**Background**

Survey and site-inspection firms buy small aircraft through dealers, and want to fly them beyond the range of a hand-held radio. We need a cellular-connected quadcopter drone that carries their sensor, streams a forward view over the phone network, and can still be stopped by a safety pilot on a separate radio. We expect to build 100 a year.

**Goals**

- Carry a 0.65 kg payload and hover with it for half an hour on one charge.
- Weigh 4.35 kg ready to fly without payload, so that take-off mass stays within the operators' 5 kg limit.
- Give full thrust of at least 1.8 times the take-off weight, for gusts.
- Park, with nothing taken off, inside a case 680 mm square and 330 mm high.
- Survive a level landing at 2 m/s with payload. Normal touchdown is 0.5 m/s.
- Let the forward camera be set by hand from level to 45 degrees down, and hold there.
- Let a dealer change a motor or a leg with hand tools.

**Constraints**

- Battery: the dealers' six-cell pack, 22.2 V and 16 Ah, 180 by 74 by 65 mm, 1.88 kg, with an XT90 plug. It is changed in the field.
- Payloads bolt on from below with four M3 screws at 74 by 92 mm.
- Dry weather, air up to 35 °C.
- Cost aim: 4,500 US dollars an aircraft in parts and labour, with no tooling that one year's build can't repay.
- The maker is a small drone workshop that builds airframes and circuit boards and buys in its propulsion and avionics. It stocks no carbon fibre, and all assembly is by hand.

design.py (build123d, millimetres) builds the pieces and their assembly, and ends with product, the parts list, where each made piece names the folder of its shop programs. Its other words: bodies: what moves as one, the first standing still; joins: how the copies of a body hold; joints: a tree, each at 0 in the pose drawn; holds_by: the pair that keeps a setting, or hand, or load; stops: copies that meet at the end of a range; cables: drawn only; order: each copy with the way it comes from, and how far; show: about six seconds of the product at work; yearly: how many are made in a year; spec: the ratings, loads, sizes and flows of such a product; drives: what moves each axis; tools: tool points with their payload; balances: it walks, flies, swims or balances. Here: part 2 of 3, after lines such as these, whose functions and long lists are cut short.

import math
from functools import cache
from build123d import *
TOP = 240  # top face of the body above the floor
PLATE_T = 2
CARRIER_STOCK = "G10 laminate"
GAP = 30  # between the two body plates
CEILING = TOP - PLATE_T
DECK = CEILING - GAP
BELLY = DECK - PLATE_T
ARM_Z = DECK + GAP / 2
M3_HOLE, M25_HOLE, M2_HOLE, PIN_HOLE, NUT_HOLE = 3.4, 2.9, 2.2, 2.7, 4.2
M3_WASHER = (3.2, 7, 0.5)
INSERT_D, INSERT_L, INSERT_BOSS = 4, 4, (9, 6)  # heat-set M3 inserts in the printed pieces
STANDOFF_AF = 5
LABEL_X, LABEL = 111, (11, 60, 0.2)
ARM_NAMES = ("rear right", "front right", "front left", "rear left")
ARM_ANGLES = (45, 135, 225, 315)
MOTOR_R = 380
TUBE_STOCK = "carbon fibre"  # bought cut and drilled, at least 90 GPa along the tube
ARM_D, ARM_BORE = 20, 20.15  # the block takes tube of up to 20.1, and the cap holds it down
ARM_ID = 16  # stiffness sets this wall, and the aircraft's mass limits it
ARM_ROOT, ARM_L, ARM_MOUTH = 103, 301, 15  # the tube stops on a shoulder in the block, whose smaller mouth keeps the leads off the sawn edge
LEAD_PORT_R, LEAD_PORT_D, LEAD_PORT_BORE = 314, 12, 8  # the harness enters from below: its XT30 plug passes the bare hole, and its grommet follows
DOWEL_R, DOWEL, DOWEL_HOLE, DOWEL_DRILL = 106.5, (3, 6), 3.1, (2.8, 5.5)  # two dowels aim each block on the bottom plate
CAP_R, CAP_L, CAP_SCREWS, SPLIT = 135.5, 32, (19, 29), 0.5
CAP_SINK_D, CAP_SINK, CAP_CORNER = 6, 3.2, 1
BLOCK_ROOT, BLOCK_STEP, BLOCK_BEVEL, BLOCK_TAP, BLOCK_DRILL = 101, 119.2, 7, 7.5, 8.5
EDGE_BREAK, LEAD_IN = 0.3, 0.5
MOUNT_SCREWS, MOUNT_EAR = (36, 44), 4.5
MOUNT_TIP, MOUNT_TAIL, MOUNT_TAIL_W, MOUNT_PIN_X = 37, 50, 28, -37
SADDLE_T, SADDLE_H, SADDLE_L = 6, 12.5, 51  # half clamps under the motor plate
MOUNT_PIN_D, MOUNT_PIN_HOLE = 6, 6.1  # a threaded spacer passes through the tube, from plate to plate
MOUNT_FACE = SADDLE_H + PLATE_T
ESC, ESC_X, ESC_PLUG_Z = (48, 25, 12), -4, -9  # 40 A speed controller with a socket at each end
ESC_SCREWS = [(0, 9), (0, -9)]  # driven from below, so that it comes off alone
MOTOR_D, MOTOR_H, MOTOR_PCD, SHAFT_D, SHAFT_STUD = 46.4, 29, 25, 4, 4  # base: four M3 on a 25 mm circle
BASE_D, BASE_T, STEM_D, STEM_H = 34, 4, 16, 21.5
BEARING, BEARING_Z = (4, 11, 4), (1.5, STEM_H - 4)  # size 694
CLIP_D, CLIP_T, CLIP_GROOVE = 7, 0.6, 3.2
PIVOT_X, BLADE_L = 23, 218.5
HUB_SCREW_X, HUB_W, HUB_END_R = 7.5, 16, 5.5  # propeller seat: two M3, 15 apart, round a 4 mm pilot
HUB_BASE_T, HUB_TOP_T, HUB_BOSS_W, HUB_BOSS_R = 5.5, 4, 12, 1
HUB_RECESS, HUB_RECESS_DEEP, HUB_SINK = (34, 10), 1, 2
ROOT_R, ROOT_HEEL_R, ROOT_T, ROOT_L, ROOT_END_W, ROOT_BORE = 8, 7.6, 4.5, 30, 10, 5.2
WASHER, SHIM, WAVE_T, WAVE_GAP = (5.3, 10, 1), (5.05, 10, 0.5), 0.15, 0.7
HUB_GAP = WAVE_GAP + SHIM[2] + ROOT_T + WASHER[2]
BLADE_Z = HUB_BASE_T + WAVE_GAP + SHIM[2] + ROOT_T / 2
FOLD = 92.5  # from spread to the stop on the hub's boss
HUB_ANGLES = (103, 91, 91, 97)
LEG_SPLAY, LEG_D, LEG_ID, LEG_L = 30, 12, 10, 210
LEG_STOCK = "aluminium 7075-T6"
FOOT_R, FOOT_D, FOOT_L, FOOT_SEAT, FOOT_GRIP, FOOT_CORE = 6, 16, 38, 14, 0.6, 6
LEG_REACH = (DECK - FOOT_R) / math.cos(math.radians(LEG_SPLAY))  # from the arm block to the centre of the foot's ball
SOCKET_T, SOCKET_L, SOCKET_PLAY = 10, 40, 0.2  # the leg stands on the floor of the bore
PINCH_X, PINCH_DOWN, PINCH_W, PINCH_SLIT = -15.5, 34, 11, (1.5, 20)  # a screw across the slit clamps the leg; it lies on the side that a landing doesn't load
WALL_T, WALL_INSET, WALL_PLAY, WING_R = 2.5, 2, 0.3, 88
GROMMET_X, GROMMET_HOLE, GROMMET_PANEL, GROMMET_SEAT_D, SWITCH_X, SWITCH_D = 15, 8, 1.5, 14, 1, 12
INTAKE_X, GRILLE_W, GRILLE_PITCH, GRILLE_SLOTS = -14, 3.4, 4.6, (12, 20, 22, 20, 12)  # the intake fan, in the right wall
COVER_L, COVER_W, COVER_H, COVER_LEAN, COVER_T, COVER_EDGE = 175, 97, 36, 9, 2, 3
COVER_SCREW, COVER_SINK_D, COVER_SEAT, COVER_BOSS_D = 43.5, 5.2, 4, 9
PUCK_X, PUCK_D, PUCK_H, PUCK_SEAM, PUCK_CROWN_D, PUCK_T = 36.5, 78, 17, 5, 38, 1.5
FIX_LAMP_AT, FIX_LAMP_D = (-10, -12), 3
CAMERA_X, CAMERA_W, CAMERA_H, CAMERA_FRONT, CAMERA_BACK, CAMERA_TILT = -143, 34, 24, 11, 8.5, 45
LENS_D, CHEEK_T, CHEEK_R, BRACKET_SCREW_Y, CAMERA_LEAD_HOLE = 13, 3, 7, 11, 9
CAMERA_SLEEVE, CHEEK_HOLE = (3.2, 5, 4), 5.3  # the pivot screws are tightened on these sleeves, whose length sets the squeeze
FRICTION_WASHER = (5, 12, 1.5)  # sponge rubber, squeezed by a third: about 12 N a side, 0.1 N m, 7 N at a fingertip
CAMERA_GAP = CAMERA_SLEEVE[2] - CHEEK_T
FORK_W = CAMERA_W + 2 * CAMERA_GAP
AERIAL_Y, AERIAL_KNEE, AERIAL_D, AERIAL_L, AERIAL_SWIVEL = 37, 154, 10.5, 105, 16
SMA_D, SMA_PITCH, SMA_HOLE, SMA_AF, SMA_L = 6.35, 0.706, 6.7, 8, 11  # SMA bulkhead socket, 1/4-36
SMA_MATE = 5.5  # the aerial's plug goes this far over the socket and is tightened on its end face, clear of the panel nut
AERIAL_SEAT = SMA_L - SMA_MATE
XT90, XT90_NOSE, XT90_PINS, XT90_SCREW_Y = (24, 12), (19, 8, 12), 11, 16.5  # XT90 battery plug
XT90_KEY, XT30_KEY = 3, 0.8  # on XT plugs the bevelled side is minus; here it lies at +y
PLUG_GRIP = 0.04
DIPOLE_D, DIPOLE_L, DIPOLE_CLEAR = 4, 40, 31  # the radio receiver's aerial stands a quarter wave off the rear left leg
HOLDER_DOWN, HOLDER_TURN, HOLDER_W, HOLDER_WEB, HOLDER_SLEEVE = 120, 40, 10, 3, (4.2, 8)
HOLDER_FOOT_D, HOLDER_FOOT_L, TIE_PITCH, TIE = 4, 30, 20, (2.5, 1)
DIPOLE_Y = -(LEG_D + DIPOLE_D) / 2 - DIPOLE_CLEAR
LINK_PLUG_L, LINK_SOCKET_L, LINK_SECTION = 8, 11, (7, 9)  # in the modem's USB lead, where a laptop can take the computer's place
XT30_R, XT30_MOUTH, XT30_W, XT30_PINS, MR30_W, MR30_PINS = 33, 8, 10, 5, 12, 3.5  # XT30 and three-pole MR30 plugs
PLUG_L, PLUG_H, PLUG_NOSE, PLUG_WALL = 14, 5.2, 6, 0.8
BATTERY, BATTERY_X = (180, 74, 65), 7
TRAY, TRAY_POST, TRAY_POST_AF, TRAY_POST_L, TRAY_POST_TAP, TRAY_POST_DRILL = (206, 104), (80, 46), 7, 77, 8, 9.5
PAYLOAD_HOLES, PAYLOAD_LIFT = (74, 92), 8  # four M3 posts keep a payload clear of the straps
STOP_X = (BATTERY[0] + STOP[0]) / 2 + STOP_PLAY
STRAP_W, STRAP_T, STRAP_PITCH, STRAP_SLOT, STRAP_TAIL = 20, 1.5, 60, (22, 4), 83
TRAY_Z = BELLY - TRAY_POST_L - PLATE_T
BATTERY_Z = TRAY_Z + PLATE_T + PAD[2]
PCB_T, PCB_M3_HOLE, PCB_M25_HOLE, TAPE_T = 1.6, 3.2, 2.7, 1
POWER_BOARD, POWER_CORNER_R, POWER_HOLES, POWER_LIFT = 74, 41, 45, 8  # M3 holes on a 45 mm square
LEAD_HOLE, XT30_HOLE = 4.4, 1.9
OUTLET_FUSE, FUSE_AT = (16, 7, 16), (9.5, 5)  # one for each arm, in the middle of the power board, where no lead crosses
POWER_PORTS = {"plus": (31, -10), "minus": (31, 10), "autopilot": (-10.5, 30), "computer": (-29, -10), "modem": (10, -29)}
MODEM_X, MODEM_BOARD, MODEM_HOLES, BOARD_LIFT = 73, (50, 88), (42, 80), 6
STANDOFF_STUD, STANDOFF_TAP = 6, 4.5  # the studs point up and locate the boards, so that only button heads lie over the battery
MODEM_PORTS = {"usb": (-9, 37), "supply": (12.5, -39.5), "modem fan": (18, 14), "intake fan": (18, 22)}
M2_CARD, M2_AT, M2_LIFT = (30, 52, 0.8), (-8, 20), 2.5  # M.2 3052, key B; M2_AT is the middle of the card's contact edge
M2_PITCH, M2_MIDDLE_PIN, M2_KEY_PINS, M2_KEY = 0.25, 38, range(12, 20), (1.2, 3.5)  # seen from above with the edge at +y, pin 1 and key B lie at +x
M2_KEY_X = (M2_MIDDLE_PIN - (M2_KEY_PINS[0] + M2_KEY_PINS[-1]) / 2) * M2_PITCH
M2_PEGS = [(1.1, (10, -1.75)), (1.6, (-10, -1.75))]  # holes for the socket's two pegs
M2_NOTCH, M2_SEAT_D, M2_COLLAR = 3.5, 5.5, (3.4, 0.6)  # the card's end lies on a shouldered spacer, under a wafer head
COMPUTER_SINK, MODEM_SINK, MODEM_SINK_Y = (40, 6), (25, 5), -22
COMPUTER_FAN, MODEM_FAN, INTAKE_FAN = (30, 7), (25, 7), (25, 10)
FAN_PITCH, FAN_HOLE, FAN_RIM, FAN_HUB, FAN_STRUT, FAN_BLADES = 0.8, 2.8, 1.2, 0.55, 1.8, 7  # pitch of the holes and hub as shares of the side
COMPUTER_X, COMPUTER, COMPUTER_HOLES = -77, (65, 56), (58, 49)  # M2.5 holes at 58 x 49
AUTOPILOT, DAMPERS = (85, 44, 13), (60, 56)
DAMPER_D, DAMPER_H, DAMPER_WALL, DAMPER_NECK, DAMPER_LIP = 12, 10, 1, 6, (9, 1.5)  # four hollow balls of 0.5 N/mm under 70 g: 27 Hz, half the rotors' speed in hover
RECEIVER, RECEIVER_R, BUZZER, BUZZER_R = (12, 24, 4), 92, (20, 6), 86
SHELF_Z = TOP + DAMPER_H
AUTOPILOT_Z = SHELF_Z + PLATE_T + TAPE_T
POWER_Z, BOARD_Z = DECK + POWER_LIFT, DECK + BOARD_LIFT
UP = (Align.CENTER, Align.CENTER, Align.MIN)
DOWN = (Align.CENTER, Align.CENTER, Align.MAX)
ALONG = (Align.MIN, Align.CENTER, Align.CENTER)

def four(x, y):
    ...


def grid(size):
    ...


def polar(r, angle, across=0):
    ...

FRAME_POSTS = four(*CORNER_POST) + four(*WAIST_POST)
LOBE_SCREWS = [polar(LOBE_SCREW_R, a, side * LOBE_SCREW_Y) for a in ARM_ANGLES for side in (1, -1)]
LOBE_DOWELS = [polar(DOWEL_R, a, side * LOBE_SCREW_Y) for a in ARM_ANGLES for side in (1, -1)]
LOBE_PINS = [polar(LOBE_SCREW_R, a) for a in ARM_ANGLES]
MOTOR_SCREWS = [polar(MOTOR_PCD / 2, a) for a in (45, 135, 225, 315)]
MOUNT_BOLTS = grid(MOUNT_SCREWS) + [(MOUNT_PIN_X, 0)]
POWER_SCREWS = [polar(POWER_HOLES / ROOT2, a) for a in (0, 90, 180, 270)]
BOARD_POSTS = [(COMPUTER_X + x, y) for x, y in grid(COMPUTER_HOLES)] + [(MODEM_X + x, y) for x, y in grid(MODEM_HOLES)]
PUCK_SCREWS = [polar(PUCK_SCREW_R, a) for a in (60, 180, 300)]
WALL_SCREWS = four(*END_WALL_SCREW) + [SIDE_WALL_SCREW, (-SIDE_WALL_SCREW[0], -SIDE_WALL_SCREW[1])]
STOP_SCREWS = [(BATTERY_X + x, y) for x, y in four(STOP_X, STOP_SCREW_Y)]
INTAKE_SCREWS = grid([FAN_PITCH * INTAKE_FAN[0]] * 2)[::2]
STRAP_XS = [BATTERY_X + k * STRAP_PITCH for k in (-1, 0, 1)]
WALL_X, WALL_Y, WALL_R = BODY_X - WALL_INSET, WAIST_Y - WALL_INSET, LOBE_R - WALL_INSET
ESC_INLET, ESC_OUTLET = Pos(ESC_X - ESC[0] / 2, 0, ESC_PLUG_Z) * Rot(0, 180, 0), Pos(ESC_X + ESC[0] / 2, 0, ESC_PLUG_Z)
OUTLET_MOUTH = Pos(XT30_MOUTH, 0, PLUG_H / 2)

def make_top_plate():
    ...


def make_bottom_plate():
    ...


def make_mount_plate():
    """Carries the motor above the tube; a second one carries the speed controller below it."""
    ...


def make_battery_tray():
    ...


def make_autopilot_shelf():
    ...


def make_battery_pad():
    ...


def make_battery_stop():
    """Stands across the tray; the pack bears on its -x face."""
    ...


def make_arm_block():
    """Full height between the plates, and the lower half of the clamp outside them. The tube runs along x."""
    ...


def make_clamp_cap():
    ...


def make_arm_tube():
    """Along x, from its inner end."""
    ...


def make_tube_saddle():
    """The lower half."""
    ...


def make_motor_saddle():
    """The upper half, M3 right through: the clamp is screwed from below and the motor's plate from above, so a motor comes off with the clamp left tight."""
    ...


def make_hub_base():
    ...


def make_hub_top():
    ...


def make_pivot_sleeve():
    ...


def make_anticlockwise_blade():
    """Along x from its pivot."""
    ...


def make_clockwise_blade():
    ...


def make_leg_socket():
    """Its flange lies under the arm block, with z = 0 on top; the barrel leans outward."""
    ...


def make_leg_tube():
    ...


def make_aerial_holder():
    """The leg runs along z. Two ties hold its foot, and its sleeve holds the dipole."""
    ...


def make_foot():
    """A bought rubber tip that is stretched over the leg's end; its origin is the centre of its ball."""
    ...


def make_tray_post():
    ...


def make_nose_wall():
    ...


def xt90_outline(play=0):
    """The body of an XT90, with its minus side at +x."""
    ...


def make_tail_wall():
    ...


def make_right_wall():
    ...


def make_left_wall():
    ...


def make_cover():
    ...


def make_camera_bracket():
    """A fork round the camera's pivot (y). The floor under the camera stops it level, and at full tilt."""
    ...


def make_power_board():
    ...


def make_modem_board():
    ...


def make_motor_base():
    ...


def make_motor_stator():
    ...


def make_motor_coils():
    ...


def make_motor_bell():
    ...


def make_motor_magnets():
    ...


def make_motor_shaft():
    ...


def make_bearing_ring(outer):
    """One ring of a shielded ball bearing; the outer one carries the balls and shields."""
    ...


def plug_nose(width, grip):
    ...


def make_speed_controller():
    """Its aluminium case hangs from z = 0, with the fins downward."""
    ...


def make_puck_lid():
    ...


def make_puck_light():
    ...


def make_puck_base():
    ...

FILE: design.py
def make_computer():
    """Carrier board with its processor module and a row of sockets at each end."""
    with BuildPart() as computer:
        with BuildSketch():
            RectangleRounded(*COMPUTER, 3)
            with Locations(*grid(COMPUTER_HOLES)):
                Circle(PCB_M25_HOLE / 2, mode=Mode.SUBTRACT)
        extrude(amount=PCB_T)
        with Locations((0, 0, PCB_T)):
            Box(40, 54, 4, align=UP)
            with GridLocations(COMPUTER[0] - 7, 13, 2, 3):
                Box(7, 11, 7, align=UP)
    return computer.part


def make_heat_sink(side, height):
    grooves = round(side / 4.3)
    with BuildPart() as sink:
        Box(side, side, height, align=UP)
        with Locations((0, 0, 1.5)):
            with GridLocations(0, (side - 1.2) / grooves, 1, grooves):
                Box(side, (side - 1.2) / grooves - 1.2, height, align=UP, mode=Mode.SUBTRACT)
    return sink.part


def make_fan_frame(side, depth):
    """The air leaves toward -z, past the struts."""
    with BuildPart() as frame:
        with BuildSketch():
            RectangleRounded(side, side, 2)
            Circle(side / 2 - FAN_RIM, mode=Mode.SUBTRACT)
            with GridLocations(FAN_PITCH * side, FAN_PITCH * side, 2, 2):
                Circle(FAN_HOLE / 2, mode=Mode.SUBTRACT)
        extrude(amount=depth)
        with BuildSketch():
            Circle(FAN_HUB * side / 2)
            with PolarLocations(side / 4, 3):
                Rectangle(side / 2 - FAN_RIM, FAN_STRUT)
        extrude(amount=FAN_STRUT)
    return frame.part


def make_fan_rotor(side, depth):
    low, high, hub, tip = FAN_STRUT + 0.4, depth - 0.5, FAN_HUB * side / 2, side / 2 - FAN_RIM - 1
    with BuildPart() as rotor:
        with Locations((0, 0, (low + high) / 2)):
            Cylinder(hub, high - low)
            with PolarLocations((hub - 1 + tip) / 2, FAN_BLADES):
                Box(tip - hub + 1, high - low, 0.6, rotation=(45, 0, 0))
    return rotor.part


def make_autopilot():
    with BuildPart() as autopilot:
        with BuildSketch() as plan:
            Rectangle(*AUTOPILOT[:2])
            chamfer(plan.vertices(), 2)
        extrude(amount=AUTOPILOT[2])
        chamfer(autopilot.edges().group_by(Axis.Z)[-1], 1)
        with Locations((0, 0, AUTOPILOT[2] / 2)):
            with GridLocations(AUTOPILOT[0], 8, 2, 5):
                Box(2, 6.5, 4.5, mode=Mode.SUBTRACT)  # keyed sockets
    return autopilot.part


def make_m2_socket():
    """Its origin is the middle of the card's contact edge, on the board; the card leaves toward -y."""
    with BuildPart() as socket:
        Box(22, 7, M2_LIFT + 1.7, align=UP)
        with Locations((0, 0, M2_LIFT)):
            Box(20, 7, M2_CARD[2], align=(Align.CENTER, Align.MAX, Align.MIN), mode=Mode.SUBTRACT)
        with Locations((M2_KEY_X, 0, M2_LIFT)):
            Box(M2_KEY[0] - 0.1, M2_KEY[1] - 1, M2_CARD[2], align=(Align.CENTER, Align.MAX, Align.MIN))  # key B
        for d, place in M2_PEGS:
            with Locations(place):
                Cylinder(d / 2 - 0.05, 1, align=DOWN)
    return socket.part


def make_modem():
    width, length, thick = M2_CARD
    with BuildPart() as modem:
        with BuildSketch():
            Rectangle(19.85, 4, align=(Align.CENTER, Align.MAX))
            with Locations((0, -4)):
                Rectangle(width, length - 4, align=(Align.CENTER, Align.MAX))
            with Locations((0, -length)):
                Circle(M2_NOTCH / 2, mode=Mode.SUBTRACT)
            with Locations((M2_KEY_X, 0)):
                SlotOverall(2 * M2_KEY[1], M2_KEY[0], rotation=90, mode=Mode.SUBTRACT)
        extrude(amount=thick)
        with Locations((0, -length / 2, thick)):
            Box(width - 2, length - 12, 1.5, align=UP)  # shield
        with Locations((9, 3 - length, thick), (-9, 3 - length, thick)):
            Cylinder(1, 1.5, align=UP)  # aerial sockets
    return modem.part


def make_modem_spacer():
    with BuildPart() as spacer:
        Cylinder(M2_SEAT_D / 2, M2_LIFT, align=UP)
        Cylinder(M2_COLLAR[0] / 2, M2_LIFT + M2_COLLAR[1], align=UP)
        Hole(M2_HOLE / 2)
    return spacer.part


def make_camera():
    """Its origin is on the pivot, and it looks along -x."""
    half = CAMERA_W / 2
    with BuildPart() as camera:
        with BuildSketch():
            Polygon((CAMERA_BACK, -half), (CAMERA_BACK, half), (-6, half), (-CAMERA_FRONT, half - 6), (-CAMERA_FRONT, 6 - half), (-6, -half), align=None)
        extrude(amount=CAMERA_H / 2, both=True)
        chamfer(camera.edges().group_by(Axis.X)[0].filter_by(Axis.Y), 3)
        with BuildSketch(Plane.YZ.offset(-CAMERA_FRONT)):
            Circle(LENS_D / 2 + 2)
            Circle(LENS_D / 2, mode=Mode.SUBTRACT)
        extrude(amount=-1.5)
        with Locations((0, half, 0), (0, -half, 0)):
            Cylinder(3 / 2, 12, rotation=(90, 0, 0), mode=Mode.SUBTRACT)
    return camera.part


def make_xt90_socket():
    """Panel socket along z: its flange lies behind the wall, whose inner face is z = 0."""
    body = xt90_outline()
    with BuildPart() as socket:
        with BuildSketch(Plane.XY.offset(WALL_T + 1)):
            add(body)
        extrude(amount=-18)
        with BuildSketch():
            SlotOverall(2 * XT90_SCREW_Y + 10, XT90[1] + 3)
            with GridLocations(2 * XT90_SCREW_Y, 0, 2, 1):
                Circle(3 / 2, mode=Mode.SUBTRACT)
        extrude(amount=-4)
        with BuildSketch(Plane.XY.offset(WALL_T + 1)) as mouth:
            Rectangle(*XT90_NOSE[:2])
            chamfer(mouth.vertices().group_by(Axis.X)[-1], 2.5)  # the key, on the minus side
        extrude(amount=-XT90_NOSE[2], mode=Mode.SUBTRACT)
    return socket.part


def make_xt90_plug():
    body = xt90_outline()
    with BuildPart() as plug:
        with BuildSketch():
            add(body)
        extrude(amount=24)
        with BuildSketch() as nose:
            Rectangle(XT90_NOSE[0], XT90_NOSE[1] + PLUG_GRIP)
            chamfer(nose.vertices().group_by(Axis.X)[-1], 2.5)
        extrude(amount=-XT90_NOSE[2])
        with Locations((0, 0, 24)):
            with GridLocations(XT90_PINS, 0, 2, 1):
                Cylinder(3.5, 5, align=UP)  # solder cups
    return plug.part


def make_xt30_socket():
    """Lies on the board, with its pins at the origin and its nose toward +x."""
    nose = OUTLET_MOUTH * plug_nose(XT30_W, PLUG_GRIP)
    with BuildPart() as socket:
        with Locations((XT30_MOUTH, 0)):
            Box(10, XT30_W, PLUG_H, align=(Align.MAX, Align.CENTER, Align.MIN))
        add(nose)
        with GridLocations(0, XT30_PINS, 1, 2):
            Cylinder(XT30_HOLE / 2 - 0.1, PCB_T + 1, align=DOWN)
    return socket.part


def make_lead_plug(width):
    """Along x from its mouth."""
    mouth = plug_nose(width, 0)
    with BuildPart() as plug:
        Box(PLUG_L, width, PLUG_H, align=ALONG)
        chamfer(plug.edges().filter_by(Axis.X).group_by(Axis.Y)[-1], XT30_KEY)  # the key, on the minus side
        add(mouth, mode=Mode.SUBTRACT)
    return plug.part


def make_sma_socket():
    """Along z, with the wall's inner face at z = 0."""
    with BuildPart() as socket:
        Cylinder(SMA_D / 2, SMA_L, align=UP)
        with BuildSketch():
            RegularPolygon(SMA_AF / 2, 6, major_radius=False)
        extrude(amount=-2.5)
        Cylinder(1.8, 7, align=DOWN)
    return socket.part


def make_aerial():
    """Hinged stub aerial: its collar runs along z from the origin, and the whip is folded toward +x."""
    knee = AERIAL_KNEE - (WALL_R - WALL_T) - AERIAL_SEAT
    with BuildPart() as aerial:
        Cylinder(AERIAL_D / 2 + 0.5, 11, align=UP)
        with PolarLocations(AERIAL_D / 2 + 0.7, 12):
            Cylinder(0.6, 9, align=UP, mode=Mode.SUBTRACT)  # grip
        Cylinder(AERIAL_D / 2 - 0.3, knee, align=UP)
        with Locations((0, 0, knee)):
            Cylinder(AERIAL_D / 2 + 0.5, AERIAL_D + 0.5, rotation=(90, 0, 0))
            Cone(AERIAL_D / 2, AERIAL_D / 2 - 1.3, AERIAL_L, align=UP, rotation=(0, 90, 0))
        fillet(aerial.faces().sort_by(Axis.X)[-1].edges(), 3)
        Cylinder(SMA_D / 2, SMA_MATE, align=UP, mode=Mode.SUBTRACT)
    return aerial.part


def make_cable_tie():
    """Round a leg and the foot of the aerial holder, which lies on its -y side."""
    apart = (LEG_D + HOLDER_FOOT_D) / 2
    lean = math.degrees(math.asin((LEG_D - HOLDER_FOOT_D) / 2 / apart))
    with BuildPart() as tie:
        for grown, mode in ((TIE[1], Mode.ADD), (0, Mode.SUBTRACT)):
            (x0, y0), (x1, y1) = polar(LEG_D / 2 + grown, -lean), polar(HOLDER_FOOT_D / 2 + grown, -lean)
            with BuildSketch():
                with BuildLine():
                    ThreePointArc((x0, y0), (0, LEG_D / 2 + grown), (-x0, y0))
                    Line((-x0, y0), (-x1, y1 - apart))
                    ThreePointArc((-x1, y1 - apart), (0, -apart - HOLDER_FOOT_D / 2 - grown), (x1, y1 - apart))
                    Line((x1, y1 - apart), (x0, y0))
                make_face()
            extrude(amount=TIE[0] / 2, both=True, mode=mode)
        with Locations((0, LEG_D / 2 + 2.1, 0)):
            Box(5, 3.6, 4.7)  # ratchet head
    return tie.part


def make_battery():
    with BuildPart() as battery:
        Box(*BATTERY, align=UP)
        fillet(battery.edges(), 4)
    return battery.part


def make_strap(tail=False):
    """Hook-and-loop strap round battery and tray, with z = 0 at the tray's underside."""
    height = BATTERY_Z + BATTERY[2] - TRAY_Z
    with BuildPart() as strap:
        for grown, mode in ((STRAP_T, Mode.ADD), (0, Mode.SUBTRACT)):
            with BuildSketch(Plane.YZ) as loop:
                with Locations((0, height / 2)):
                    Rectangle(BATTERY[1] + 2 * grown, height + 2 * grown)
                fillet(loop.vertices().group_by(Axis.Y)[-1], 4 + grown)
            extrude(amount=STRAP_W / 2, both=True, mode=mode)
        if tail:
            with BuildSketch(Plane.XY.offset(height + STRAP_T)):
                Polygon((STRAP_W / 2, 0), (-STRAP_W / 2, 0), (-STRAP_W / 2, 17 - STRAP_TAIL), (-1, -STRAP_TAIL), (STRAP_W / 2, -STRAP_TAIL), align=None)
            extrude(amount=STRAP_T, dir=(0, 0, 1))
    return strap.part


def make_safety_switch():
    """Panel push button: its head seats on z = 0."""
    with BuildPart() as switch:
        Cylinder(7, 1.5, align=UP)
        chamfer(switch.edges().group_by(Axis.Z)[-1], 0.6)
        Cylinder(4.5, 1.8, align=UP)
        Cylinder(SWITCH_D / 2, 18, align=DOWN)
    return switch.part


def make_grommet():
    with BuildPart() as grommet:
        with Locations((0, 0, 0.9), (0, 0, -GROMMET_PANEL - 0.9)):
            Cylinder(6, 1.8)
        fillet(grommet.edges().filter_by(GeomType.CIRCLE), 0.6)
        Cylinder(GROMMET_HOLE / 2, GROMMET_PANEL, align=DOWN)
        Hole(2.5)
    return grommet.part


def make_arm_grommet():
    """As it lies bent in the underside of the arm, whose axis is x."""
    with BuildPart() as grommet:
        with BuildSketch(Plane.YZ):
            Circle(ARM_D / 2 + 1.8)
            Circle(ARM_ID / 2 - 1.8, mode=Mode.SUBTRACT)
        extrude(amount=LEAD_PORT_D, both=True)
        with Locations((0, 0, -ARM_ID / 4)):
            Cylinder(LEAD_PORT_D / 2 + 1.8, ARM_D, align=DOWN, mode=Mode.INTERSECT)
        add(Pos(ARM_ROOT - LEAD_PORT_R, 0, 0) * make_arm_tube(), mode=Mode.SUBTRACT)
        Hole(LEAD_PORT_BORE / 2)
    return grommet.part


def make_tube_plug():
    with BuildPart() as plug:
        Cylinder(ARM_D / 2, 3, align=UP)
        fillet(plug.edges().group_by(Axis.Z)[-1], 1.2)
        Cylinder(ARM_ID / 2 - 1.2, 11, align=DOWN)
        with Locations(*[(0, 0, -2.4 * k) for k in (1, 2, 3, 4)]):
            Cylinder(ARM_ID / 2 + 0.2, 0.9, align=UP)  # ribs, which bend back in the tube
        Cylinder(ARM_ID / 2 - 2.4, 11, align=DOWN, mode=Mode.SUBTRACT)
    return plug.part


def make_damper():
    """A hollow ball with a neck and a lip at each end, which are pulled through the two plates; z = 0 is its middle."""
    half, neck, lip = DAMPER_H / 2, DAMPER_NECK / 2, DAMPER_LIP[0] / 2
    groove, end, bore = half + PLATE_T, half + PLATE_T + DAMPER_LIP[1], neck - DAMPER_WALL
    with BuildPart() as damper:
        with BuildSketch(Plane.XZ):
            with BuildLine():
                ThreePointArc((lip, -half), (DAMPER_D / 2, 0), (lip, half))
                ThreePointArc((lip - 0.8, DAMPER_WALL - half), (DAMPER_D / 2 - DAMPER_WALL, 0), (lip - 0.8, half - DAMPER_WALL))
                for s in (1, -1):
                    Polyline(*[(r, s * z) for r, z in ((lip, half), (neck, half), (neck, groove), (lip, groove), (neck, end), (bore, end),
                                                       (bore, half - DAMPER_WALL), (lip - 0.8, half - DAMPER_WALL))])
            make_face()
        revolve(axis=Axis.Z)
    return damper.part


# ---------------------------------------------------------------- plain bought shapes and fasteners
def make_block(length, width, height, corner=1):
    with BuildPart() as block:
        with BuildSketch():
            RectangleRounded(length, width, corner)
        extrude(amount=height)
    return block.part


def make_ring(bore, outside, height):
    with BuildPart() as ring:
        Cylinder(outside / 2, height, align=UP)
        if bore:
            Hole(bore / 2)
    return ring.part


def make_hexagon(bore, flats, height):
    with BuildPart() as nut:
        with BuildSketch():
            RegularPolygon(flats / 2, 6, major_radius=False)
        extrude(amount=height)
        Hole(bore / 2)
    return nut.part


def make_board_standoff():
    with BuildPart() as standoff:
        with BuildSketch():
            RegularPolygon(5 / 2, 6, major_radius=False)
        extrude(amount=BOARD_LIFT)
        Cylinder(2.5 / 2, STANDOFF_STUD, align=DOWN)
        with Locations((0, 0, BOARD_LIFT)):
            Cylinder(2.5 / 2, STANDOFF_TAP, align=DOWN, mode=Mode.SUBTRACT)
    return standoff.part


def make_insert():
    with BuildPart() as insert:
        Cylinder(INSERT_D / 2, INSERT_L, align=DOWN)
        Hole(3 / 2)
    return insert.part


def make_dowel():
    with BuildPart() as dowel:
        Cylinder(DOWEL[0] / 2, DOWEL[1], align=UP)
        chamfer(dowel.edges().filter_by(GeomType.CIRCLE), EDGE_BREAK)
    return dowel.part


def make_lock_nut(d, flats, hexagon, height):
    with BuildPart() as nut:
        with BuildSketch():
            RegularPolygon(flats / 2, 6, major_radius=False)
        extrude(amount=hexagon)
        Cylinder(flats / 2 - 0.15, height, align=UP)
        chamfer(nut.edges().group_by(Axis.Z)[-1], 0.4)
        Hole(d / 2)
    return nut.part


def wave_edge(d):
    rise = (WAVE_GAP - WAVE_T) / 2
    return Edge.make_spline([(*polar(d / 2, a), rise * (1 + math.cos(math.radians(3 * a)))) for a in range(0, 360, 10)], periodic=True)


def make_wave_washer():
    """Three waves, at its working height."""
    with BuildPart() as washer:
        extrude(Face.make_surface_from_curves(wave_edge(WASHER[0]), wave_edge(WASHER[1])), amount=WAVE_T, dir=(0, 0, 1))
    return washer.part


def make_broaching_nut():
    with BuildPart() as nut:
        Cylinder(5.6 / 2, 1.5, align=UP)
        Cylinder(NUT_HOLE / 2 + 0.04, 1.5, align=DOWN)  # its knurl is 4.7 across and cuts its own grooves
        Hole(2.5 / 2)
    return nut.part


HEADS = {("ISO7380", 3): (5.7, 1.65, 2), ("ISO7380", 2.5): (4.7, 1.4, 1.5), ("ISO4762", 3): (5.5, 3, 2.5), ("ISO4762", 2.5): (4.5, 2.5, 2),
         ("ISO7380-2", 3): (5.2, 1.65, 2), ("wafer head screw", 2): (M2_SEAT_D, 1, 1.3)}
COLLARS = {("ISO7380-2", 3): (6.9, 0.7)}  # a collar spreads the head's load on nylon
SCREWS = {
    "Frame screw": ("ISO7380", 3, 8), "Lobe screw": ("ISO7380", 3, 8), "Root pin screw": ("ISO4762", 2.5, 8), "Cap screw": ("ISO4762", 3, 20),
    "Mount screw": ("ISO7380", 3, 8), "Saddle screw": ("ISO7380", 3, 20), "Motor screw": ("ISO7380", 3, 6), "Controller screw": ("ISO7380", 2.5, 16),
    "Hub screw": ("ISO4762", 3, 20), "Pivot screw": ("ISO7380", 3, 16), "Socket screw": ("ISO7380-2", 3, 16), "Leg screw": ("ISO7380", 3, 16),
    "Tray screw": ("ISO7380", 3, 8), "Stop screw": ("ISO7380", 3, 6), "Payload post screw": ("ISO7380", 3, 5), "Wall screw": ("ISO7380", 3, 6),
    "Spacer screw": ("ISO7380", 3, 5), "Power board screw": ("ISO7380", 3, 5), "Board screw": ("ISO7380", 2.5, 6), "Fan screw": ("ISO7380", 2.5, 16),
    "Modem screw": ("wafer head screw", 2, 8), "Cover screw": ("ISO4762", 2.5, 8), "Puck screw": ("ISO7380", 2.5, 6),
    "Bracket screw": ("ISO7380", 3, 12), "Camera screw": ("ISO4762", 3, 10), "Inlet screw": ("ISO7380", 3, 6),
}
WITH_LOCK_NUT = ("Leg screw", "Bracket screw", "Fan screw")  # all others have a locking patch


@cache
def make_screw(standard, d, length):
    head, height, key = HEADS[standard, d]
    with BuildPart() as screw:
        Cylinder(head / 2, height, align=UP)
        fillet(screw.edges().group_by(Axis.Z)[-1], height * (0.85 if standard.startswith("ISO7380") else 0.1))
        if (standard, d) in COLLARS:
            collar, thickness = COLLARS[standard, d]
            Cylinder(collar / 2, thickness, align=UP)
        Cylinder(d / 2, length, align=DOWN)
        chamfer(screw.edges().group_by(Axis.Z)[0], 0.1 * d)
        with BuildSketch(Plane.XY.offset(height)):
            RegularPolygon(key / 2, 6, major_radius=False)
        extrude(amount=-0.55 * height, mode=Mode.SUBTRACT)
    return screw.part


def screws(name, places):
    return copies(make_screw(*SCREWS[name]), places)


def copies(piece, places):
    return [place * piece for place in places]


# ---------------------------------------------------------------- places
FLIP, OUTWARD = Rot(180, 0, 0), Rot(0, 90, 0)
ARMS = [Rot(0, 0, a) * Pos(0, 0, ARM_Z) for a in ARM_ANGLES]
CLAMPS = [arm * Pos(CAP_R, 0, 0) for arm in ARMS]
MOUNTS = [arm * Pos(MOTOR_R, 0, 0) for arm in ARMS]
STATORS = [mount * Pos(0, 0, MOUNT_FACE) for mount in MOUNTS]
CONTROLLERS = [mount * Pos(0, 0, -MOUNT_FACE) for mount in MOUNTS]
BELLS = [stator * Rot(0, 0, a) for stator, a in zip(STATORS, HUB_ANGLES)]
HUBS = [bell * Pos(0, 0, MOTOR_H) for bell in BELLS]
FOLDS = (FOLD, -FOLD)
PIVOTS = [hub * Rot(0, 0, turn) * Pos(PIVOT_X, 0, 0) for hub in HUBS for turn in (0, 180)]
BLADES = [pivot * Pos(0, 0, BLADE_Z) * Rot(0, 0, FOLDS[k % 2]) for k, pivot in enumerate(PIVOTS)]
SOCKETS = [clamp * Pos(0, 0, -GAP / 2) for clamp in CLAMPS]
LEGS = [socket * Rot(0, -LEG_SPLAY, 0) for socket in SOCKETS]
OUTLETS = [Rot(0, 0, a) * Pos(XT30_R, 0, POWER_Z + PCB_T) for a in ARM_ANGLES]
BULKHEADS = [ARMS[k] * Pos(WALL_R - WALL_T, s * AERIAL_Y, 0) * OUTWARD * Rot(0, 0, -s * AERIAL_SWIVEL) for k, s in ((0, -1), (3, 1))]
INLET = Pos(WALL_X - WALL_T, 0, ARM_Z) * OUTWARD * Rot(0, 0, 90)
CAMERA = Pos(CAMERA_X, 0, ARM_Z)
CHEEKS = [CAMERA * Rot(-90 * s, 0, 0) * Pos(0, 0, FORK_W / 2 + CHEEK_T) for s in (1, -1)]
PUCK = Pos(PUCK_X, 0, TOP + COVER_H)
M2_EDGE = Pos(MODEM_X + M2_AT[0], M2_AT[1], BOARD_Z + PCB_T)
M2_END = M2_EDGE * Pos(0, -M2_CARD[1], 0)
SWITCH = Pos(SWITCH_X, -WALL_Y, ARM_Z) * Rot(90, 0, 0)
RECEIVER_AT = ARMS[3] * Pos(RECEIVER_R, 0, -GAP / 2)
HOLDER = LEGS[3] * Pos(0, 0, -HOLDER_DOWN) * Rot(0, 0, HOLDER_TURN)
DIPOLE = HOLDER * Pos(0, DIPOLE_Y, HOLDER_W / 2) * FLIP
COMPUTER_COOLER = Pos(COMPUTER_X, 0, BOARD_Z + PCB_T + 4)
MODEM_COOLER = M2_EDGE * Pos(0, MODEM_SINK_Y, M2_LIFT + M2_CARD[2] + 1.5)
INTAKE = Pos(INTAKE_X, WALL_Y - WALL_T - INTAKE_FAN[1], ARM_Z) * Rot(-90, 0, 0) * Rot(0, 0, 90)
STOPS = [Pos(BATTERY_X, 0, TRAY_Z + PLATE_T) * Rot(0, 0, turn) * Pos(STOP_X, 0, 0) for turn in (0, 180)]
BUZZER_AT = ARMS[2] * Pos(BUZZER_R, 0, -GAP / 2)
BALANCE_PLUG = Pos(143, -55, 204)
LINK = Pos(33, 89, 228) * OUTWARD


def at(spots, z, turn=Location()):
    return [Pos(x, y, z) * turn for x, y in spots]


def each(frames, places):
    return [frame * place for frame in frames for place in (places if isinstance(places, list) else [places])]


def point(place, x=0, y=0, z=0):
    return [round(v, 3) for v in (place * Pos(x, y, z)).position]


def way(place, x=0, y=0, z=0):
    return [round(v, 5) for v in (place * Pos(x, y, z)).position - place.position]


SADDLES = [Pos(x * MOUNT_SCREWS[0] / 2, 0, 0) * Rot(roll, 0, 0) * Plane.YZ.location for roll in (0, 180) for x in (1, -1)]

if __name__ == "__main__":
    lock_nut, small_lock_nut = make_lock_nut(3, 5.5, 2.4, 4), make_lock_nut(2.5, 5, 2, 2.75)
    assembly = Compound(children=[
        Pos(0, 0, BELLY) * make_bottom_plate(),  # Bottom plate-1
        Pos(0, 0, CEILING) * make_top_plate(),  # Top plate-1
        Pos(LABEL_X, 0, TOP) * make_block(*LABEL),  # Label-1
        *copies(make_hexagon(3, STANDOFF_AF, GAP), at(FRAME_POSTS, DECK)),  # Frame standoff
        *screws("Frame screw", at(FRAME_POSTS, BELLY, FLIP) + at(FRAME_POSTS, TOP)),  # Frame screw
        Pos(0, 0, DECK) * Rot(0, 0, 180) * make_nose_wall(),  # Nose wall-1
        Pos(0, 0, DECK) * make_tail_wall(),  # Tail wall-1
        Pos(0, 0, DECK) * make_right_wall(),  # Right wall-1

        Pos(0, 0, DECK) * Rot(0, 0, 180) * make_left_wall(),  # Left wall-1
        *copies(make_insert(), at(WALL_SCREWS, DECK, FLIP)),  # Wall insert
        *screws("Wall screw", at(WALL_SCREWS, BELLY, FLIP)),  # Wall screw
        INTAKE * make_fan_frame(*INTAKE_FAN),  # Intake fan frame-1
        INTAKE * make_fan_rotor(*INTAKE_FAN),  # Intake fan rotor-1
        *screws("Fan screw", each([INTAKE], at(INTAKE_SCREWS, INTAKE_FAN[1] + WALL_T))),  # Fan screw
        *copies(small_lock_nut, each([INTAKE], at(INTAKE_SCREWS, 0, FLIP))),  # Fan nut
        *copies(make_arm_block(), CLAMPS),  # Arm block
        *copies(make_dowel(), at(LOBE_DOWELS, BELLY)),  # Block dowel
        *copies(make_clamp_cap(), CLAMPS),  # Clamp cap
        *screws("Cap screw", each(CLAMPS, at(grid(CAP_SCREWS), TOP - ARM_Z - CAP_SINK))),  # Cap screw
        *screws("Lobe screw", at(LOBE_SCREWS, BELLY, FLIP) + at(LOBE_SCREWS, TOP)),  # Lobe screw
        *screws("Root pin screw", at(LOBE_PINS, BELLY, FLIP) + at(LOBE_PINS, TOP)),  # Root pin screw
        *copies(make_arm_tube(), each(ARMS, Pos(ARM_ROOT, 0, 0))),  # Arm tube
        *copies(make_tube_plug(), each(ARMS, Pos(ARM_ROOT + ARM_L, 0, 0) * OUTWARD)),  # Tube plug
        *copies(make_arm_grommet(), each(ARMS, Pos(LEAD_PORT_R, 0, 0))),  # Arm grommet
        *copies(make_motor_saddle(), each(MOUNTS, SADDLES[:2])),  # Motor saddle
        *copies(make_tube_saddle(), each(MOUNTS, SADDLES[2:])),  # Tube saddle
        *copies(make_ring(3, MOUNT_PIN_D, 2 * SADDLE_H), each(MOUNTS, Pos(MOUNT_PIN_X, 0, -SADDLE_H))),  # Long spacer
        *copies(make_mount_plate(), each(MOUNTS, [Pos(0, 0, SADDLE_H), Pos(0, 0, -MOUNT_FACE)])),  # Mount plate
        *screws("Saddle screw", each(MOUNTS, at(grid(MOUNT_SCREWS), -MOUNT_FACE, FLIP))),  # Saddle screw
        *screws("Mount screw", each(MOUNTS, at(MOUNT_BOLTS, MOUNT_FACE) + at(MOUNT_BOLTS[-1:], -MOUNT_FACE, FLIP))),  # Mount screw
        *copies(make_speed_controller(), CONTROLLERS),  # Speed controller
        *copies(make_lead_plug(XT30_W), each(CONTROLLERS, ESC_INLET)),  # Controller plug
        *copies(make_lead_plug(MR30_W), each(CONTROLLERS, ESC_OUTLET)),  # Phase plug
        *screws("Controller screw", each(CONTROLLERS, at(ESC_SCREWS, -ESC[2], FLIP))),  # Controller screw
        *copies(make_broaching_nut(), each(MOUNTS, at(ESC_SCREWS, -SADDLE_H))),  # Controller nut
        *copies(make_motor_base(), STATORS),  # Motor base
        *copies(make_motor_stator(), STATORS),  # Motor stator
        *copies(make_motor_coils(), STATORS),  # Motor coils
        *copies(make_bearing_ring(True), each(STATORS, [Pos(0, 0, z) for z in BEARING_Z])),  # Motor bearing outer ring
        *copies(make_bearing_ring(False), each(BELLS, [Pos(0, 0, z) for z in BEARING_Z])),  # Motor bearing inner ring
        *copies(make_motor_shaft(), BELLS),  # Motor shaft
        *copies(make_ring(CLIP_GROOVE, CLIP_D, CLIP_T), each(BELLS, Pos(0, 0, BEARING_Z[0] - CLIP_T))),  # Motor clip
        *copies(make_motor_bell(), BELLS),  # Motor bell
        *copies(make_motor_magnets(), BELLS),  # Motor magnets
        *copies(make_ring(*M3_WASHER), each(MOUNTS, at(MOTOR_SCREWS, SADDLE_H, FLIP))),  # Motor washer
        *screws("Motor screw", each(MOUNTS, at(MOTOR_SCREWS, SADDLE_H - M3_WASHER[2], FLIP))),  # Motor screw
        *copies(make_hub_base(), HUBS),  # Hub base
        *copies(make_hub_top(), each(HUBS, Pos(0, 0, HUB_BASE_T + HUB_GAP))),  # Hub top
        *screws("Hub screw", each(HUBS, at([(HUB_SCREW_X, 0), (-HUB_SCREW_X, 0)], HUB_BASE_T + HUB_GAP + HUB_TOP_T - HUB_SINK))),  # Hub screw
        *copies(make_pivot_sleeve(), each(PIVOTS, Pos(0, 0, HUB_BASE_T))),  # Pivot sleeve
        *copies(make_ring(*SHIM), each(PIVOTS, Pos(0, 0, HUB_BASE_T + WAVE_GAP))),  # Pivot shim
        *copies(make_ring(*WASHER), each(PIVOTS, Pos(0, 0, BLADE_Z + ROOT_T / 2))),  # Pivot washer
        *copies(make_wave_washer(), each(PIVOTS, Pos(0, 0, HUB_BASE_T))),  # Wave washer
        *screws("Pivot screw", each(PIVOTS, Pos(0, 0, HUB_BASE_T + HUB_GAP + HUB_TOP_T))),  # Pivot screw
        *copies(make_clockwise_blade(), BLADES[0:2] + BLADES[4:6]),  # Clockwise blade
        *copies(make_anticlockwise_blade(), BLADES[2:4] + BLADES[6:8]),  # Anticlockwise blade
        *copies(make_leg_socket(), SOCKETS),  # Leg socket
        *screws("Socket screw", each(SOCKETS, at(grid(CAP_SCREWS), -SOCKET_T, FLIP))),  # Socket screw
        *copies(make_leg_tube(), each(LEGS, Pos(0, 0, FOOT_SEAT - LEG_REACH))),  # Leg tube
        *screws("Leg screw", each(LEGS, Pos(PINCH_X, PINCH_W / 2, -PINCH_DOWN) * Rot(-90, 0, 0))),  # Leg screw
        *copies(lock_nut, each(LEGS, Pos(PINCH_X, -PINCH_W / 2, -PINCH_DOWN) * Rot(90, 0, 0))),  # Leg nut
        *copies(make_foot(), each(LEGS, Pos(0, 0, -LEG_REACH))),  # Foot
        *copies(make_tray_post(), at(four(*TRAY_POST), BELLY - TRAY_POST_L)),  # Tray post
        *screws("Tray screw", at(four(*TRAY_POST), DECK) + at(four(*TRAY_POST), TRAY_Z, FLIP)),  # Tray screw
        Pos(0, 0, TRAY_Z) * make_battery_tray(),  # Battery tray-1
        Pos(BATTERY_X, 0, TRAY_Z + PLATE_T) * make_battery_pad(),  # Battery pad-1
        *copies(make_battery_stop(), STOPS),  # Battery stop
        *copies(make_insert(), at(STOP_SCREWS, TRAY_Z + PLATE_T, FLIP)),  # Stop insert
        *screws("Stop screw", at(STOP_SCREWS, TRAY_Z, FLIP)),  # Stop screw
        *copies(make_hexagon(3, STANDOFF_AF, PAYLOAD_LIFT), at(grid(PAYLOAD_HOLES), TRAY_Z - PAYLOAD_LIFT)),  # Payload post
        *screws("Payload post screw", at(grid(PAYLOAD_HOLES), TRAY_Z + PLATE_T)),  # Payload post screw
        Pos(BATTERY_X, 0, BATTERY_Z) * make_battery(),  # Battery-1
        *copies(make_strap(), [Pos(x, 0, TRAY_Z) for x in STRAP_XS[::2]]),  # End strap
        Pos(STRAP_XS[1], 0, TRAY_Z) * make_strap(tail=True),  # Middle strap-1
        INLET * make_xt90_socket(),  # Battery inlet-1
        *screws("Inlet screw", each([INLET], at([(XT90_SCREW_Y, 0), (-XT90_SCREW_Y, 0)], WALL_T))),  # Inlet screw
        INLET * Pos(0, 0, WALL_T + 1) * make_xt90_plug(),  # Battery plug-1
        INLET * Pos(0, 0, WALL_T + 30) * make_block(*XT90, 13, 3),  # Plug sheath-1
        BALANCE_PLUG * make_block(20, 11, 5),  # Balance plug-1
        *copies(make_hexagon(3, STANDOFF_AF, POWER_LIFT), at(POWER_SCREWS, DECK)),  # Power board spacer
        *screws("Spacer screw", at(POWER_SCREWS, BELLY, FLIP)),  # Spacer screw
        Pos(0, 0, POWER_Z) * make_power_board(),  # Power board-1
        *screws("Power board screw", at(POWER_SCREWS, POWER_Z + PCB_T)),  # Power board screw
        *copies(make_xt30_socket(), OUTLETS),  # Arm outlet
        *copies(make_block(*OUTLET_FUSE), at(four(*FUSE_AT), POWER_Z + PCB_T)),  # Outlet fuse
        *copies(make_lead_plug(XT30_W), each(OUTLETS, OUTLET_MOUTH)),  # Arm plug
        *copies(make_board_standoff(), at(BOARD_POSTS, BOARD_Z, FLIP)),  # Board standoff
        *copies(small_lock_nut, at(BOARD_POSTS, BOARD_Z + PCB_T)),  # Standoff nut
        *screws("Board screw", at(BOARD_POSTS, BELLY, FLIP)),  # Board screw
        Pos(COMPUTER_X, 0, BOARD_Z) * make_computer(),  # Computer-1
        COMPUTER_COOLER * make_heat_sink(*COMPUTER_SINK),  # Computer heat sink-1
        COMPUTER_COOLER * Pos(0, 0, COMPUTER_SINK[1]) * make_fan_frame(*COMPUTER_FAN),  # Computer fan frame-1
        COMPUTER_COOLER * Pos(0, 0, COMPUTER_SINK[1]) * make_fan_rotor(*COMPUTER_FAN),  # Computer fan rotor-1
        Pos(MODEM_X, 0, BOARD_Z) * make_modem_board(),  # Modem board-1
        M2_EDGE * make_m2_socket(),  # Modem socket-1
        M2_EDGE * Pos(0, 0, M2_LIFT) * make_modem(),  # Modem-1
        MODEM_COOLER * make_heat_sink(*MODEM_SINK),  # Modem heat sink-1
        MODEM_COOLER * Pos(0, 0, MODEM_SINK[1]) * make_fan_frame(*MODEM_FAN),  # Modem fan frame-1
        MODEM_COOLER * Pos(0, 0, MODEM_SINK[1]) * make_fan_rotor(*MODEM_FAN),  # Modem fan rotor-1
        M2_END * make_modem_spacer(),  # Modem spacer-1
        *screws("Modem screw", [M2_END * Pos(0, 0, M2_LIFT + M2_CARD[2])]),  # Modem screw
        M2_END * Pos(0, 0, -PCB_T) * FLIP * make_hexagon(2, 4, 1.6),  # Modem nut-1
        *copies(make_sma_socket(), BULKHEADS),  # Aerial socket
        *copies(make_hexagon(SMA_D, SMA_AF, 2), each(BULKHEADS, Pos(0, 0, WALL_T))),  # Aerial nut
        *copies(make_aerial(), each(BULKHEADS, Pos(0, 0, AERIAL_SEAT))),  # Aerial
        RECEIVER_AT * make_block(*RECEIVER),  # Radio receiver-1
        DIPOLE * make_ring(0, DIPOLE_D, DIPOLE_L),  # Radio aerial-1
        HOLDER * make_aerial_holder(),  # Aerial holder-1
        *copies(make_cable_tie(), [HOLDER * Pos(0, 0, side * TIE_PITCH / 2) for side in (1, -1)]),  # Cable tie
        BUZZER_AT * make_ring(0, *BUZZER),  # Buzzer-1
        SWITCH * make_safety_switch(),  # Safety switch-1
        SWITCH * Pos(0, 0, -WALL_T - 3) * make_hexagon(SWITCH_D, 14, 3),  # Switch nut-1
        Pos(GROMMET_X, WALL_Y, ARM_Z) * Rot(-90, 0, 0) * make_grommet(),  # Grommet-1
        LINK * FLIP * make_block(*LINK_SECTION, LINK_PLUG_L, 2.5),  # Link plug-1
        LINK * make_block(*LINK_SECTION, LINK_SOCKET_L, 2),  # Link socket-1
        *copies(make_damper(), at(grid(DAMPERS), TOP + DAMPER_H / 2)),  # Damper
        Pos(0, 0, SHELF_Z) * make_autopilot_shelf(),  # Autopilot shelf-1
        Pos(0, 0, SHELF_Z + PLATE_T) * make_block(DAMPERS[0], AUTOPILOT[1] - 4, TAPE_T),  # Autopilot tape-1
        Pos(0, 0, AUTOPILOT_Z) * make_autopilot(),  # Autopilot-1
        Pos(0, 0, TOP) * make_cover(),  # Cover-1
        *copies(make_broaching_nut(), at(four(COVER_SCREW, COVER_SCREW), CEILING, FLIP)),  # Cover nut
        *screws("Cover screw", at(four(COVER_SCREW, COVER_SCREW), TOP + COVER_SEAT)),  # Cover screw
        PUCK * make_puck_base(),  # Puck base-1
        PUCK * make_puck_lid(),  # Puck lid-1
        *copies(make_puck_light(), [PUCK, PUCK * Rot(0, 0, 180)]),  # Puck light
        PUCK * Pos(*FIX_LAMP_AT, PUCK_H - PUCK_T) * make_ring(0, FIX_LAMP_D, PUCK_T),  # Puck fix lamp-1
        PUCK * Pos(0, 0, PUCK_SEAM) * make_ring(0, PUCK_D - 10, PCB_T),  # Puck board-1
        PUCK * Pos(0, 0, PUCK_SEAM + PCB_T) * make_block(35, 35, 5, 3),  # Puck patch aerial-1
        *screws("Puck screw", each([PUCK], at(PUCK_SCREWS, -COVER_T, FLIP))),  # Puck screw
        CAMERA * make_camera_bracket(),  # Camera bracket-1
        *screws("Bracket screw", [Pos(-WALL_X - CHEEK_T, s * BRACKET_SCREW_Y, ARM_Z) * Rot(0, -90, 0) for s in (1, -1)]),  # Bracket screw
        *copies(lock_nut, [Pos(WALL_T - WALL_X, s * BRACKET_SCREW_Y, ARM_Z) * OUTWARD for s in (1, -1)]),  # Bracket nut
        CAMERA * make_camera(),  # Camera-1
        CAMERA * Pos(-CAMERA_FRONT, 0, 0) * Rot(0, -90, 0) * make_ring(0, LENS_D, 1),  # Camera lens-1
        *copies(make_ring(*FRICTION_WASHER), each(CHEEKS, Pos(0, 0, -CHEEK_T - CAMERA_GAP))),  # Friction washer
        *copies(make_ring(*CAMERA_SLEEVE), each(CHEEKS, Pos(0, 0, -CAMERA_SLEEVE[2]))),  # Camera sleeve
        *copies(make_ring(*M3_WASHER), CHEEKS),  # Camera washer
        *screws("Camera screw", each(CHEEKS, Pos(0, 0, M3_WASHER[2]))),  # Camera screw
    ])


# ---------------------------------------------------------------- the product
def made(name, material, finish):
    return {name: {"folder": name.lower().replace(" ", "_"), "material": material, "finish": finish}}


def bought(name, what, material=None, finish=None, grams=None, **more):
    given = {"bought": what, "material": material, "finish": finish, "grams": grams, **more}
    return {name: {key: value for key, value in given.items() if value is not None}}


def tapped(d, pitch, spots, z0, z1, male=False):
    return [{"male": male, "d": d, "pitch": pitch, "from": [x, y, z0], "to": [x, y, z1]} for x, y in spots]


def names(piece, first, last=None):
    return [f"{piece}-{n}" for n in range(first, (last or first) + 1)]


def on_arm(k, piece, count=1):
    return names(piece, k * count + 1, (k + 1) * count)


def put(pieces, direction=None, travel=20, **more):
    pieces = [pieces] if isinstance(pieces, str) else pieces
    return {"put": pieces, **({"from": list(direction), "travel": travel} if direction else {}), **more}


def cable(d, finish, corners):
    """A lead along a row of corners, each rounded at a little over three diameters."""
    p = [Vector(*c) for c in corners]
    legs = [b - a for a, b in zip(p, p[1:])]
    through = [(p[0], legs[0])]
    for corner, a, b in zip(p[1:], legs, legs[1:]):
        reach = 3.2 * d * math.tan(math.radians(a.get_angle(b) / 2))
        through += [(corner - a.normalized() * reach, a), (corner + b.normalized() * reach, b)]
    through.append((p[-1], legs[-1]))
    return {"d": d, "finish": finish, "through": [["frame", [round(v, 2) for v in spot], [round(v, 4) for v in heading.normalized()]] for spot, heading in through]}


def pair(d, across, corners):
    """A red and a black core side by side."""
    return [cable(d, finish, [Vector(*c) + Vector(*across) * s * d / 2 for c in corners]) for s, finish in ((1, RED_WIRE), (-1, BLACK_WIRE))]


CENTRE, ABOVE, BELOW = [(0, 0)], (0, 0, 1), (0, 0, -1)
CARBON, ANODISED, BLACKED, WHITE, BLACK = "#2b2826 plastic", "#e6e4df anodised aluminium", "black anodised", "white plastic", "black plastic"
RED_WIRE, DARK_RED_WIRE, BLACK_WIRE = "#d0281e rubber", "#702018 rubber", "black rubber"
MOTOR = "brushless outrunner motor 4014, 330 KV, 22.2 V, 26 A, shaft 4"
GNSS = "satellite receiver with compass and three status lamps, CAN, 5 V 1 W, 78 mm, with three brass M2.5 inserts"
LIPO = "lithium polymer battery pack 6S, 22.2 V, 16 Ah, 15 C, with XT90 plug and balance lead"
COMPANION = "companion computer, four cores, 4 GB, 5 V 7 W, 65 x 56, with heat sink and 30 mm fan"
COOLER = "cooler 25 x 25 x 12: finned heat sink with thermal tape and a fan, 5 V 0.4 W"
FAN = "axial fan 25 x 25 x 10, 5 V, 4 m3/h"
PROPELLER = "pair of folding propellers 19 x 6.5 inch, one of each hand, with hubs, blades matched and balanced, for two M3 at 15 mm"
VIDEO = "USB camera 1080p, 5 V 1 W, 34 x 24"
BUTTON = "sealed safety push button for a 12 mm hole, momentary, 2 A"
LINK_PAIR = "keyed in-line plug and socket, 4 poles, 2 A"
BULKHEAD = "SMA bulkhead socket with nut and coaxial lead"
ROTOR_PARTS = {"Motor bell": 1, "Motor magnets": 1, "Motor shaft": 1, "Motor clip": 1, "Motor bearing inner ring": 2}
STATOR_PARTS = {"Motor base": 1, "Motor stator": 1, "Motor coils": 1, "Motor bearing outer ring": 2}
HUB_PARTS = {"Hub base": 1, "Hub top": 1, "Pivot sleeve": 2, "Wave washer": 2, "Pivot shim": 2, "Pivot washer": 2, "Pivot screw": 2}
PUCK_PARTS = ["Puck base-1", "Puck lid-1", "Puck light-1", "Puck light-2", "Puck fix lamp-1", "Puck board-1", "Puck patch aerial-1"]
COMPUTER_PARTS = ["Computer-1", "Computer heat sink-1", "Computer fan frame-1", "Computer fan rotor-1"]
COOLER_PARTS = ["Modem heat sink-1", "Modem fan frame-1", "Modem fan rotor-1"]
WALL_INSERTS = {"Tail wall-1": ["Wall insert-1", "Wall insert-4"], "Nose wall-1": ["Wall insert-2", "Wall insert-3"], "Right wall-1": ["Wall insert-5"], "Left wall-1": ["Wall insert-6"]}
STOP_INSERTS = {"Battery stop-1": ["Stop insert-1", "Stop insert-4"], "Battery stop-2": ["Stop insert-2", "Stop insert-3"]}
BLADE_COPIES = names("Clockwise blade", 1, 2) + names("Anticlockwise blade", 1, 2) + names("Clockwise blade", 3, 4) + names("Anticlockwise blade", 3, 4)
BLADE_NAMES = [f"{name} blade {n}" for name in ARM_NAMES for n in (1, 2)]
ROTOR_NAMES = [f"{name} rotor" for name in ARM_NAMES]
SENSES = (-1, 1, -1, 1)


def arm_set(k, parts):
    return [copy for piece, count in parts.items() for copy in on_arm(k, piece, count)]


def arm_steps(k):
    """One arm with its motor, speed controller and harness, built aside, slid into its block up to the shoulder, and held by the lower pin screw."""
    out, inward, name = way(ARMS[k], x=1), way(ARMS[k], x=-1), ARM_NAMES[k]
    plates, mount_screws = on_arm(k, "Mount plate", 2), on_arm(k, "Mount screw", 6)
    return [
        {"group": f"{name} motor deck", "steps": [
            put(plates[0]), put(arm_set(k, STATOR_PARTS | ROTOR_PARTS), ABOVE), put(on_arm(k, "Motor washer", 4), BELOW), put(on_arm(k, "Motor screw", 4), BELOW)]},
        {"group": f"{name} tube", "steps": [put(on_arm(k, "Arm tube")), put(on_arm(k, "Tube plug"), out), put(on_arm(k, "Arm grommet"), BELOW, 10)]},
        {"group": f"{name} arm", "steps": [
            put(plates[1]), put(on_arm(k, "Controller nut", 2) + on_arm(k, "Long spacer"), ABOVE), put(mount_screws[-1], BELOW),
            put(on_arm(k, "Tube saddle", 2), ABOVE), put(f"@{name} tube", ABOVE, 30), put(on_arm(k, "Motor saddle", 2), ABOVE),
            put(on_arm(k, "Saddle screw", 4), BELOW, 25), put(f"@{name} motor deck", ABOVE), put(mount_screws[:-1], ABOVE, 40),
            put(on_arm(k, "Speed controller"), BELOW), put(on_arm(k, "Controller screw", 2), BELOW),
            put(on_arm(k, "Controller plug"), inward, 8), put(on_arm(k, "Phase plug"), out, 8)]},
        put(f"@{name} arm", out, 60), put(on_arm(k, "Root pin screw"), BELOW)]


def leg_steps(k):
    down, side = way(LEGS[k], z=-1), way(LEGS[k], y=1)
    return [put(on_arm(k, "Leg tube"), down, 40), put(on_arm(k, "Leg screw"), side, 25), put(on_arm(k, "Leg nut"), [-v for v in side], 8), put(on_arm(k, "Foot"), down, 30)]


def arm_cables(k):
    arm, mount, (sx, sy) = ARMS[k], MOUNTS[k], four(1, 1)[k]
    esc_in, esc_out, esc_z = MOTOR_R + ESC_X - ESC[0] / 2, ESC_X + ESC[0] / 2, ESC_PLUG_Z - MOUNT_FACE
    outlet_z, pin, loop = POWER_TOP + PLUG_H / 2 - ARM_Z, XT30_PINS / 2, MOUNT_TIP + 6
    supply = [cable(3, finish, [point(arm, *c) for c in (
        (XT30_R + XT30_MOUTH + PLUG_L, s * pin, outlet_z), (70, s * 1.5, outlet_z), (BLOCK_ROOT - 6, s * 1.5, 0),
        (LEAD_PORT_R - 0.8, s * 1.5, 0), (LEAD_PORT_R - 0.8, s * 1.5, esc_z), (esc_in - PLUG_L, s * pin, esc_z))])
        for s, finish in ((-1, RED_WIRE), (1, BLACK_WIRE))]
    in_body = [(sx * PORT_X, sy * 16, PORT_Z), (sx * 54, sy * 16, PORT_Z), (sx * 54, sy * 16, LOFT_Z), (sx * 54, sy * 42, LOFT_Z)]
    in_arm = [(BLOCK_ROOT - 10, 0, 3), (LEAD_PORT_R + 2.2, 0, 3), (LEAD_PORT_R + 2.2, 0, -17.5), (esc_in - 20, 8, -19), (esc_in, 8, -19)]
    signal = cable(1.6, "white rubber", in_body + [point(arm, *c) for c in in_arm])
    phases = [cable(2.4, BLACK_WIRE, [point(mount, *c) for c in (
        (BASE_D / 2 - 0.3, n * 2.6, MOUNT_FACE + 2.2), (loop, n * 2.6, MOUNT_FACE + 2.2), (loop, n * MR30_PINS, esc_z),
        (esc_out + PLUG_L, n * MR30_PINS, esc_z))]) for n in (-1, 0, 1)]
    return [*supply, signal, *phases]


PORT_Z, ATTIC_Z, LOFT_Z = AUTOPILOT_Z + AUTOPILOT[2] / 2, AUTOPILOT_Z + AUTOPILOT[2] + 3, CEILING - 4
POWER_TOP, BOARD_TOP, PORT_X = POWER_Z + PCB_T, BOARD_Z + PCB_T, AUTOPILOT[0] / 2 - 1
COMPUTER_FRONT, COMPUTER_REAR, COMPUTER_PORT_Z = COMPUTER_X - COMPUTER[0] / 2, COMPUTER_X + COMPUTER[0] / 2, BOARD_TOP + 4
COMPUTER_SOCKET_X, COMPUTER_SOCKET_TOP = COMPUTER_REAR - 3.5, BOARD_TOP + 7
MODEM_USB, MODEM_SUPPLY, MODEM_FAN_PORT, INTAKE_PORT = [(MODEM_X + x, y) for x, y in MODEM_PORTS.values()]
BATTERY_END, BATTERY_TOP = BATTERY_X + BATTERY[0] / 2, BATTERY_Z + BATTERY[2]


def battery_cables(s, finish, port):
    """Inside, the two leads are soldered from below and lie side by side on the bottom plate, as far from the compass as the body allows."""
    y, (px, py), floor, low = s * XT90_PINS / 2, POWER_PORTS[port], DECK + 2.7, BATTERY_TOP - 12 + 3.5 * s
    return [cable(5, finish, [(WALL_X + 43, y, ARM_Z), (185 + s, y, ARM_Z), (185 + s, y + 5, low), (121, 42 - 5 * s, low), (BATTERY_END, 27 - 3 * s, low)]),
            cable(5, finish, [(px, py, POWER_Z - 2.5), (43, s * 2.5, floor), (85.5, s * 2.5, floor), (98, y, ARM_Z), (WALL_X - WALL_T - 14.5, y, ARM_Z)])]


def coaxial_lead(k, x, corners):
    return cable(1.2, "grey rubber", [point(M2_END, x, 3, M2_LIFT + 2.3), point(M2_END, x, 3, 10), *corners, point(BULKHEADS[k], z=-16), point(BULKHEADS[k], z=-7)])


# It is plugged into the computer before the top plate goes on, and unplugs at the camera's back. It slides in the nose wall, and its loop gives the length that tilting takes
camera_lead = cable(2, DARK_RED_WIRE, [(CAMERA_X + CAMERA_BACK, 0, ARM_Z), (-WALL_X + 7, 0, ARM_Z), (-109, -12, LOFT_Z - 1), (-109, -30, LOFT_Z),
                                       (-95.5, -30, LOFT_Z), (-95.5, 0, LOFT_Z), (COMPUTER_FRONT + 3.5, 13, LOFT_Z), (COMPUTER_FRONT + 3.5, 13, COMPUTER_SOCKET_TOP)])
camera_lead["through"][0][0] = "camera"

product = {
    "name": "Cellular-connected quadcopter drone",
    "yearly": 100,
    "pieces": {
        **made("Top plate", "phenolic laminate", CARBON),
        **made("Bottom plate", CARRIER_STOCK, CARBON),
        **made("Mount plate", "phenolic laminate", CARBON),
        **made("Battery tray", CARRIER_STOCK, CARBON),
        **made("Autopilot shelf", "phenolic laminate", CARBON),
        **made("Arm tube", TUBE_STOCK, CARBON),
        **made("Leg tube", LEG_STOCK, BLACKED),
        **made("Arm block", "aluminium 6061-T6", ANODISED),
        **made("Clamp cap", "aluminium 6061-T6", ANODISED),
        **made("Tube saddle", "aluminium 7075-T6", BLACKED),
        **made("Motor saddle", "aluminium 7075-T6", BLACKED),
        **made("Tray post", "aluminium 6061-T6", BLACKED),
        **made("Battery pad", "rubber EPDM", "black rubber"),
        **made("Cover", "PA12", WHITE),
        **made("Nose wall", "PA12", WHITE),
        **made("Tail wall", "PA12", WHITE),
        **made("Right wall", "PA12", WHITE),
        **made("Left wall", "PA12", WHITE),
        **made("Camera bracket", "PA12", BLACK),
        **made("Leg socket", "PA12", BLACK),
        **made("Battery stop", "PA12", BLACK),
        **made("Aerial holder", "PA12", BLACK),
        **made("Power board", "FR4", "green plastic"),
        **made("Modem board", "FR4", "green plastic"),
        **{name: {"bought": f"{standard} M{d}x{length}" + ("" if name in WITH_LOCK_NUT else " with thread lock patch"),
                  "finish": "blackened steel" if name == "Hub screw" else "stainless steel"} for name, (standard, d, length) in SCREWS.items()},
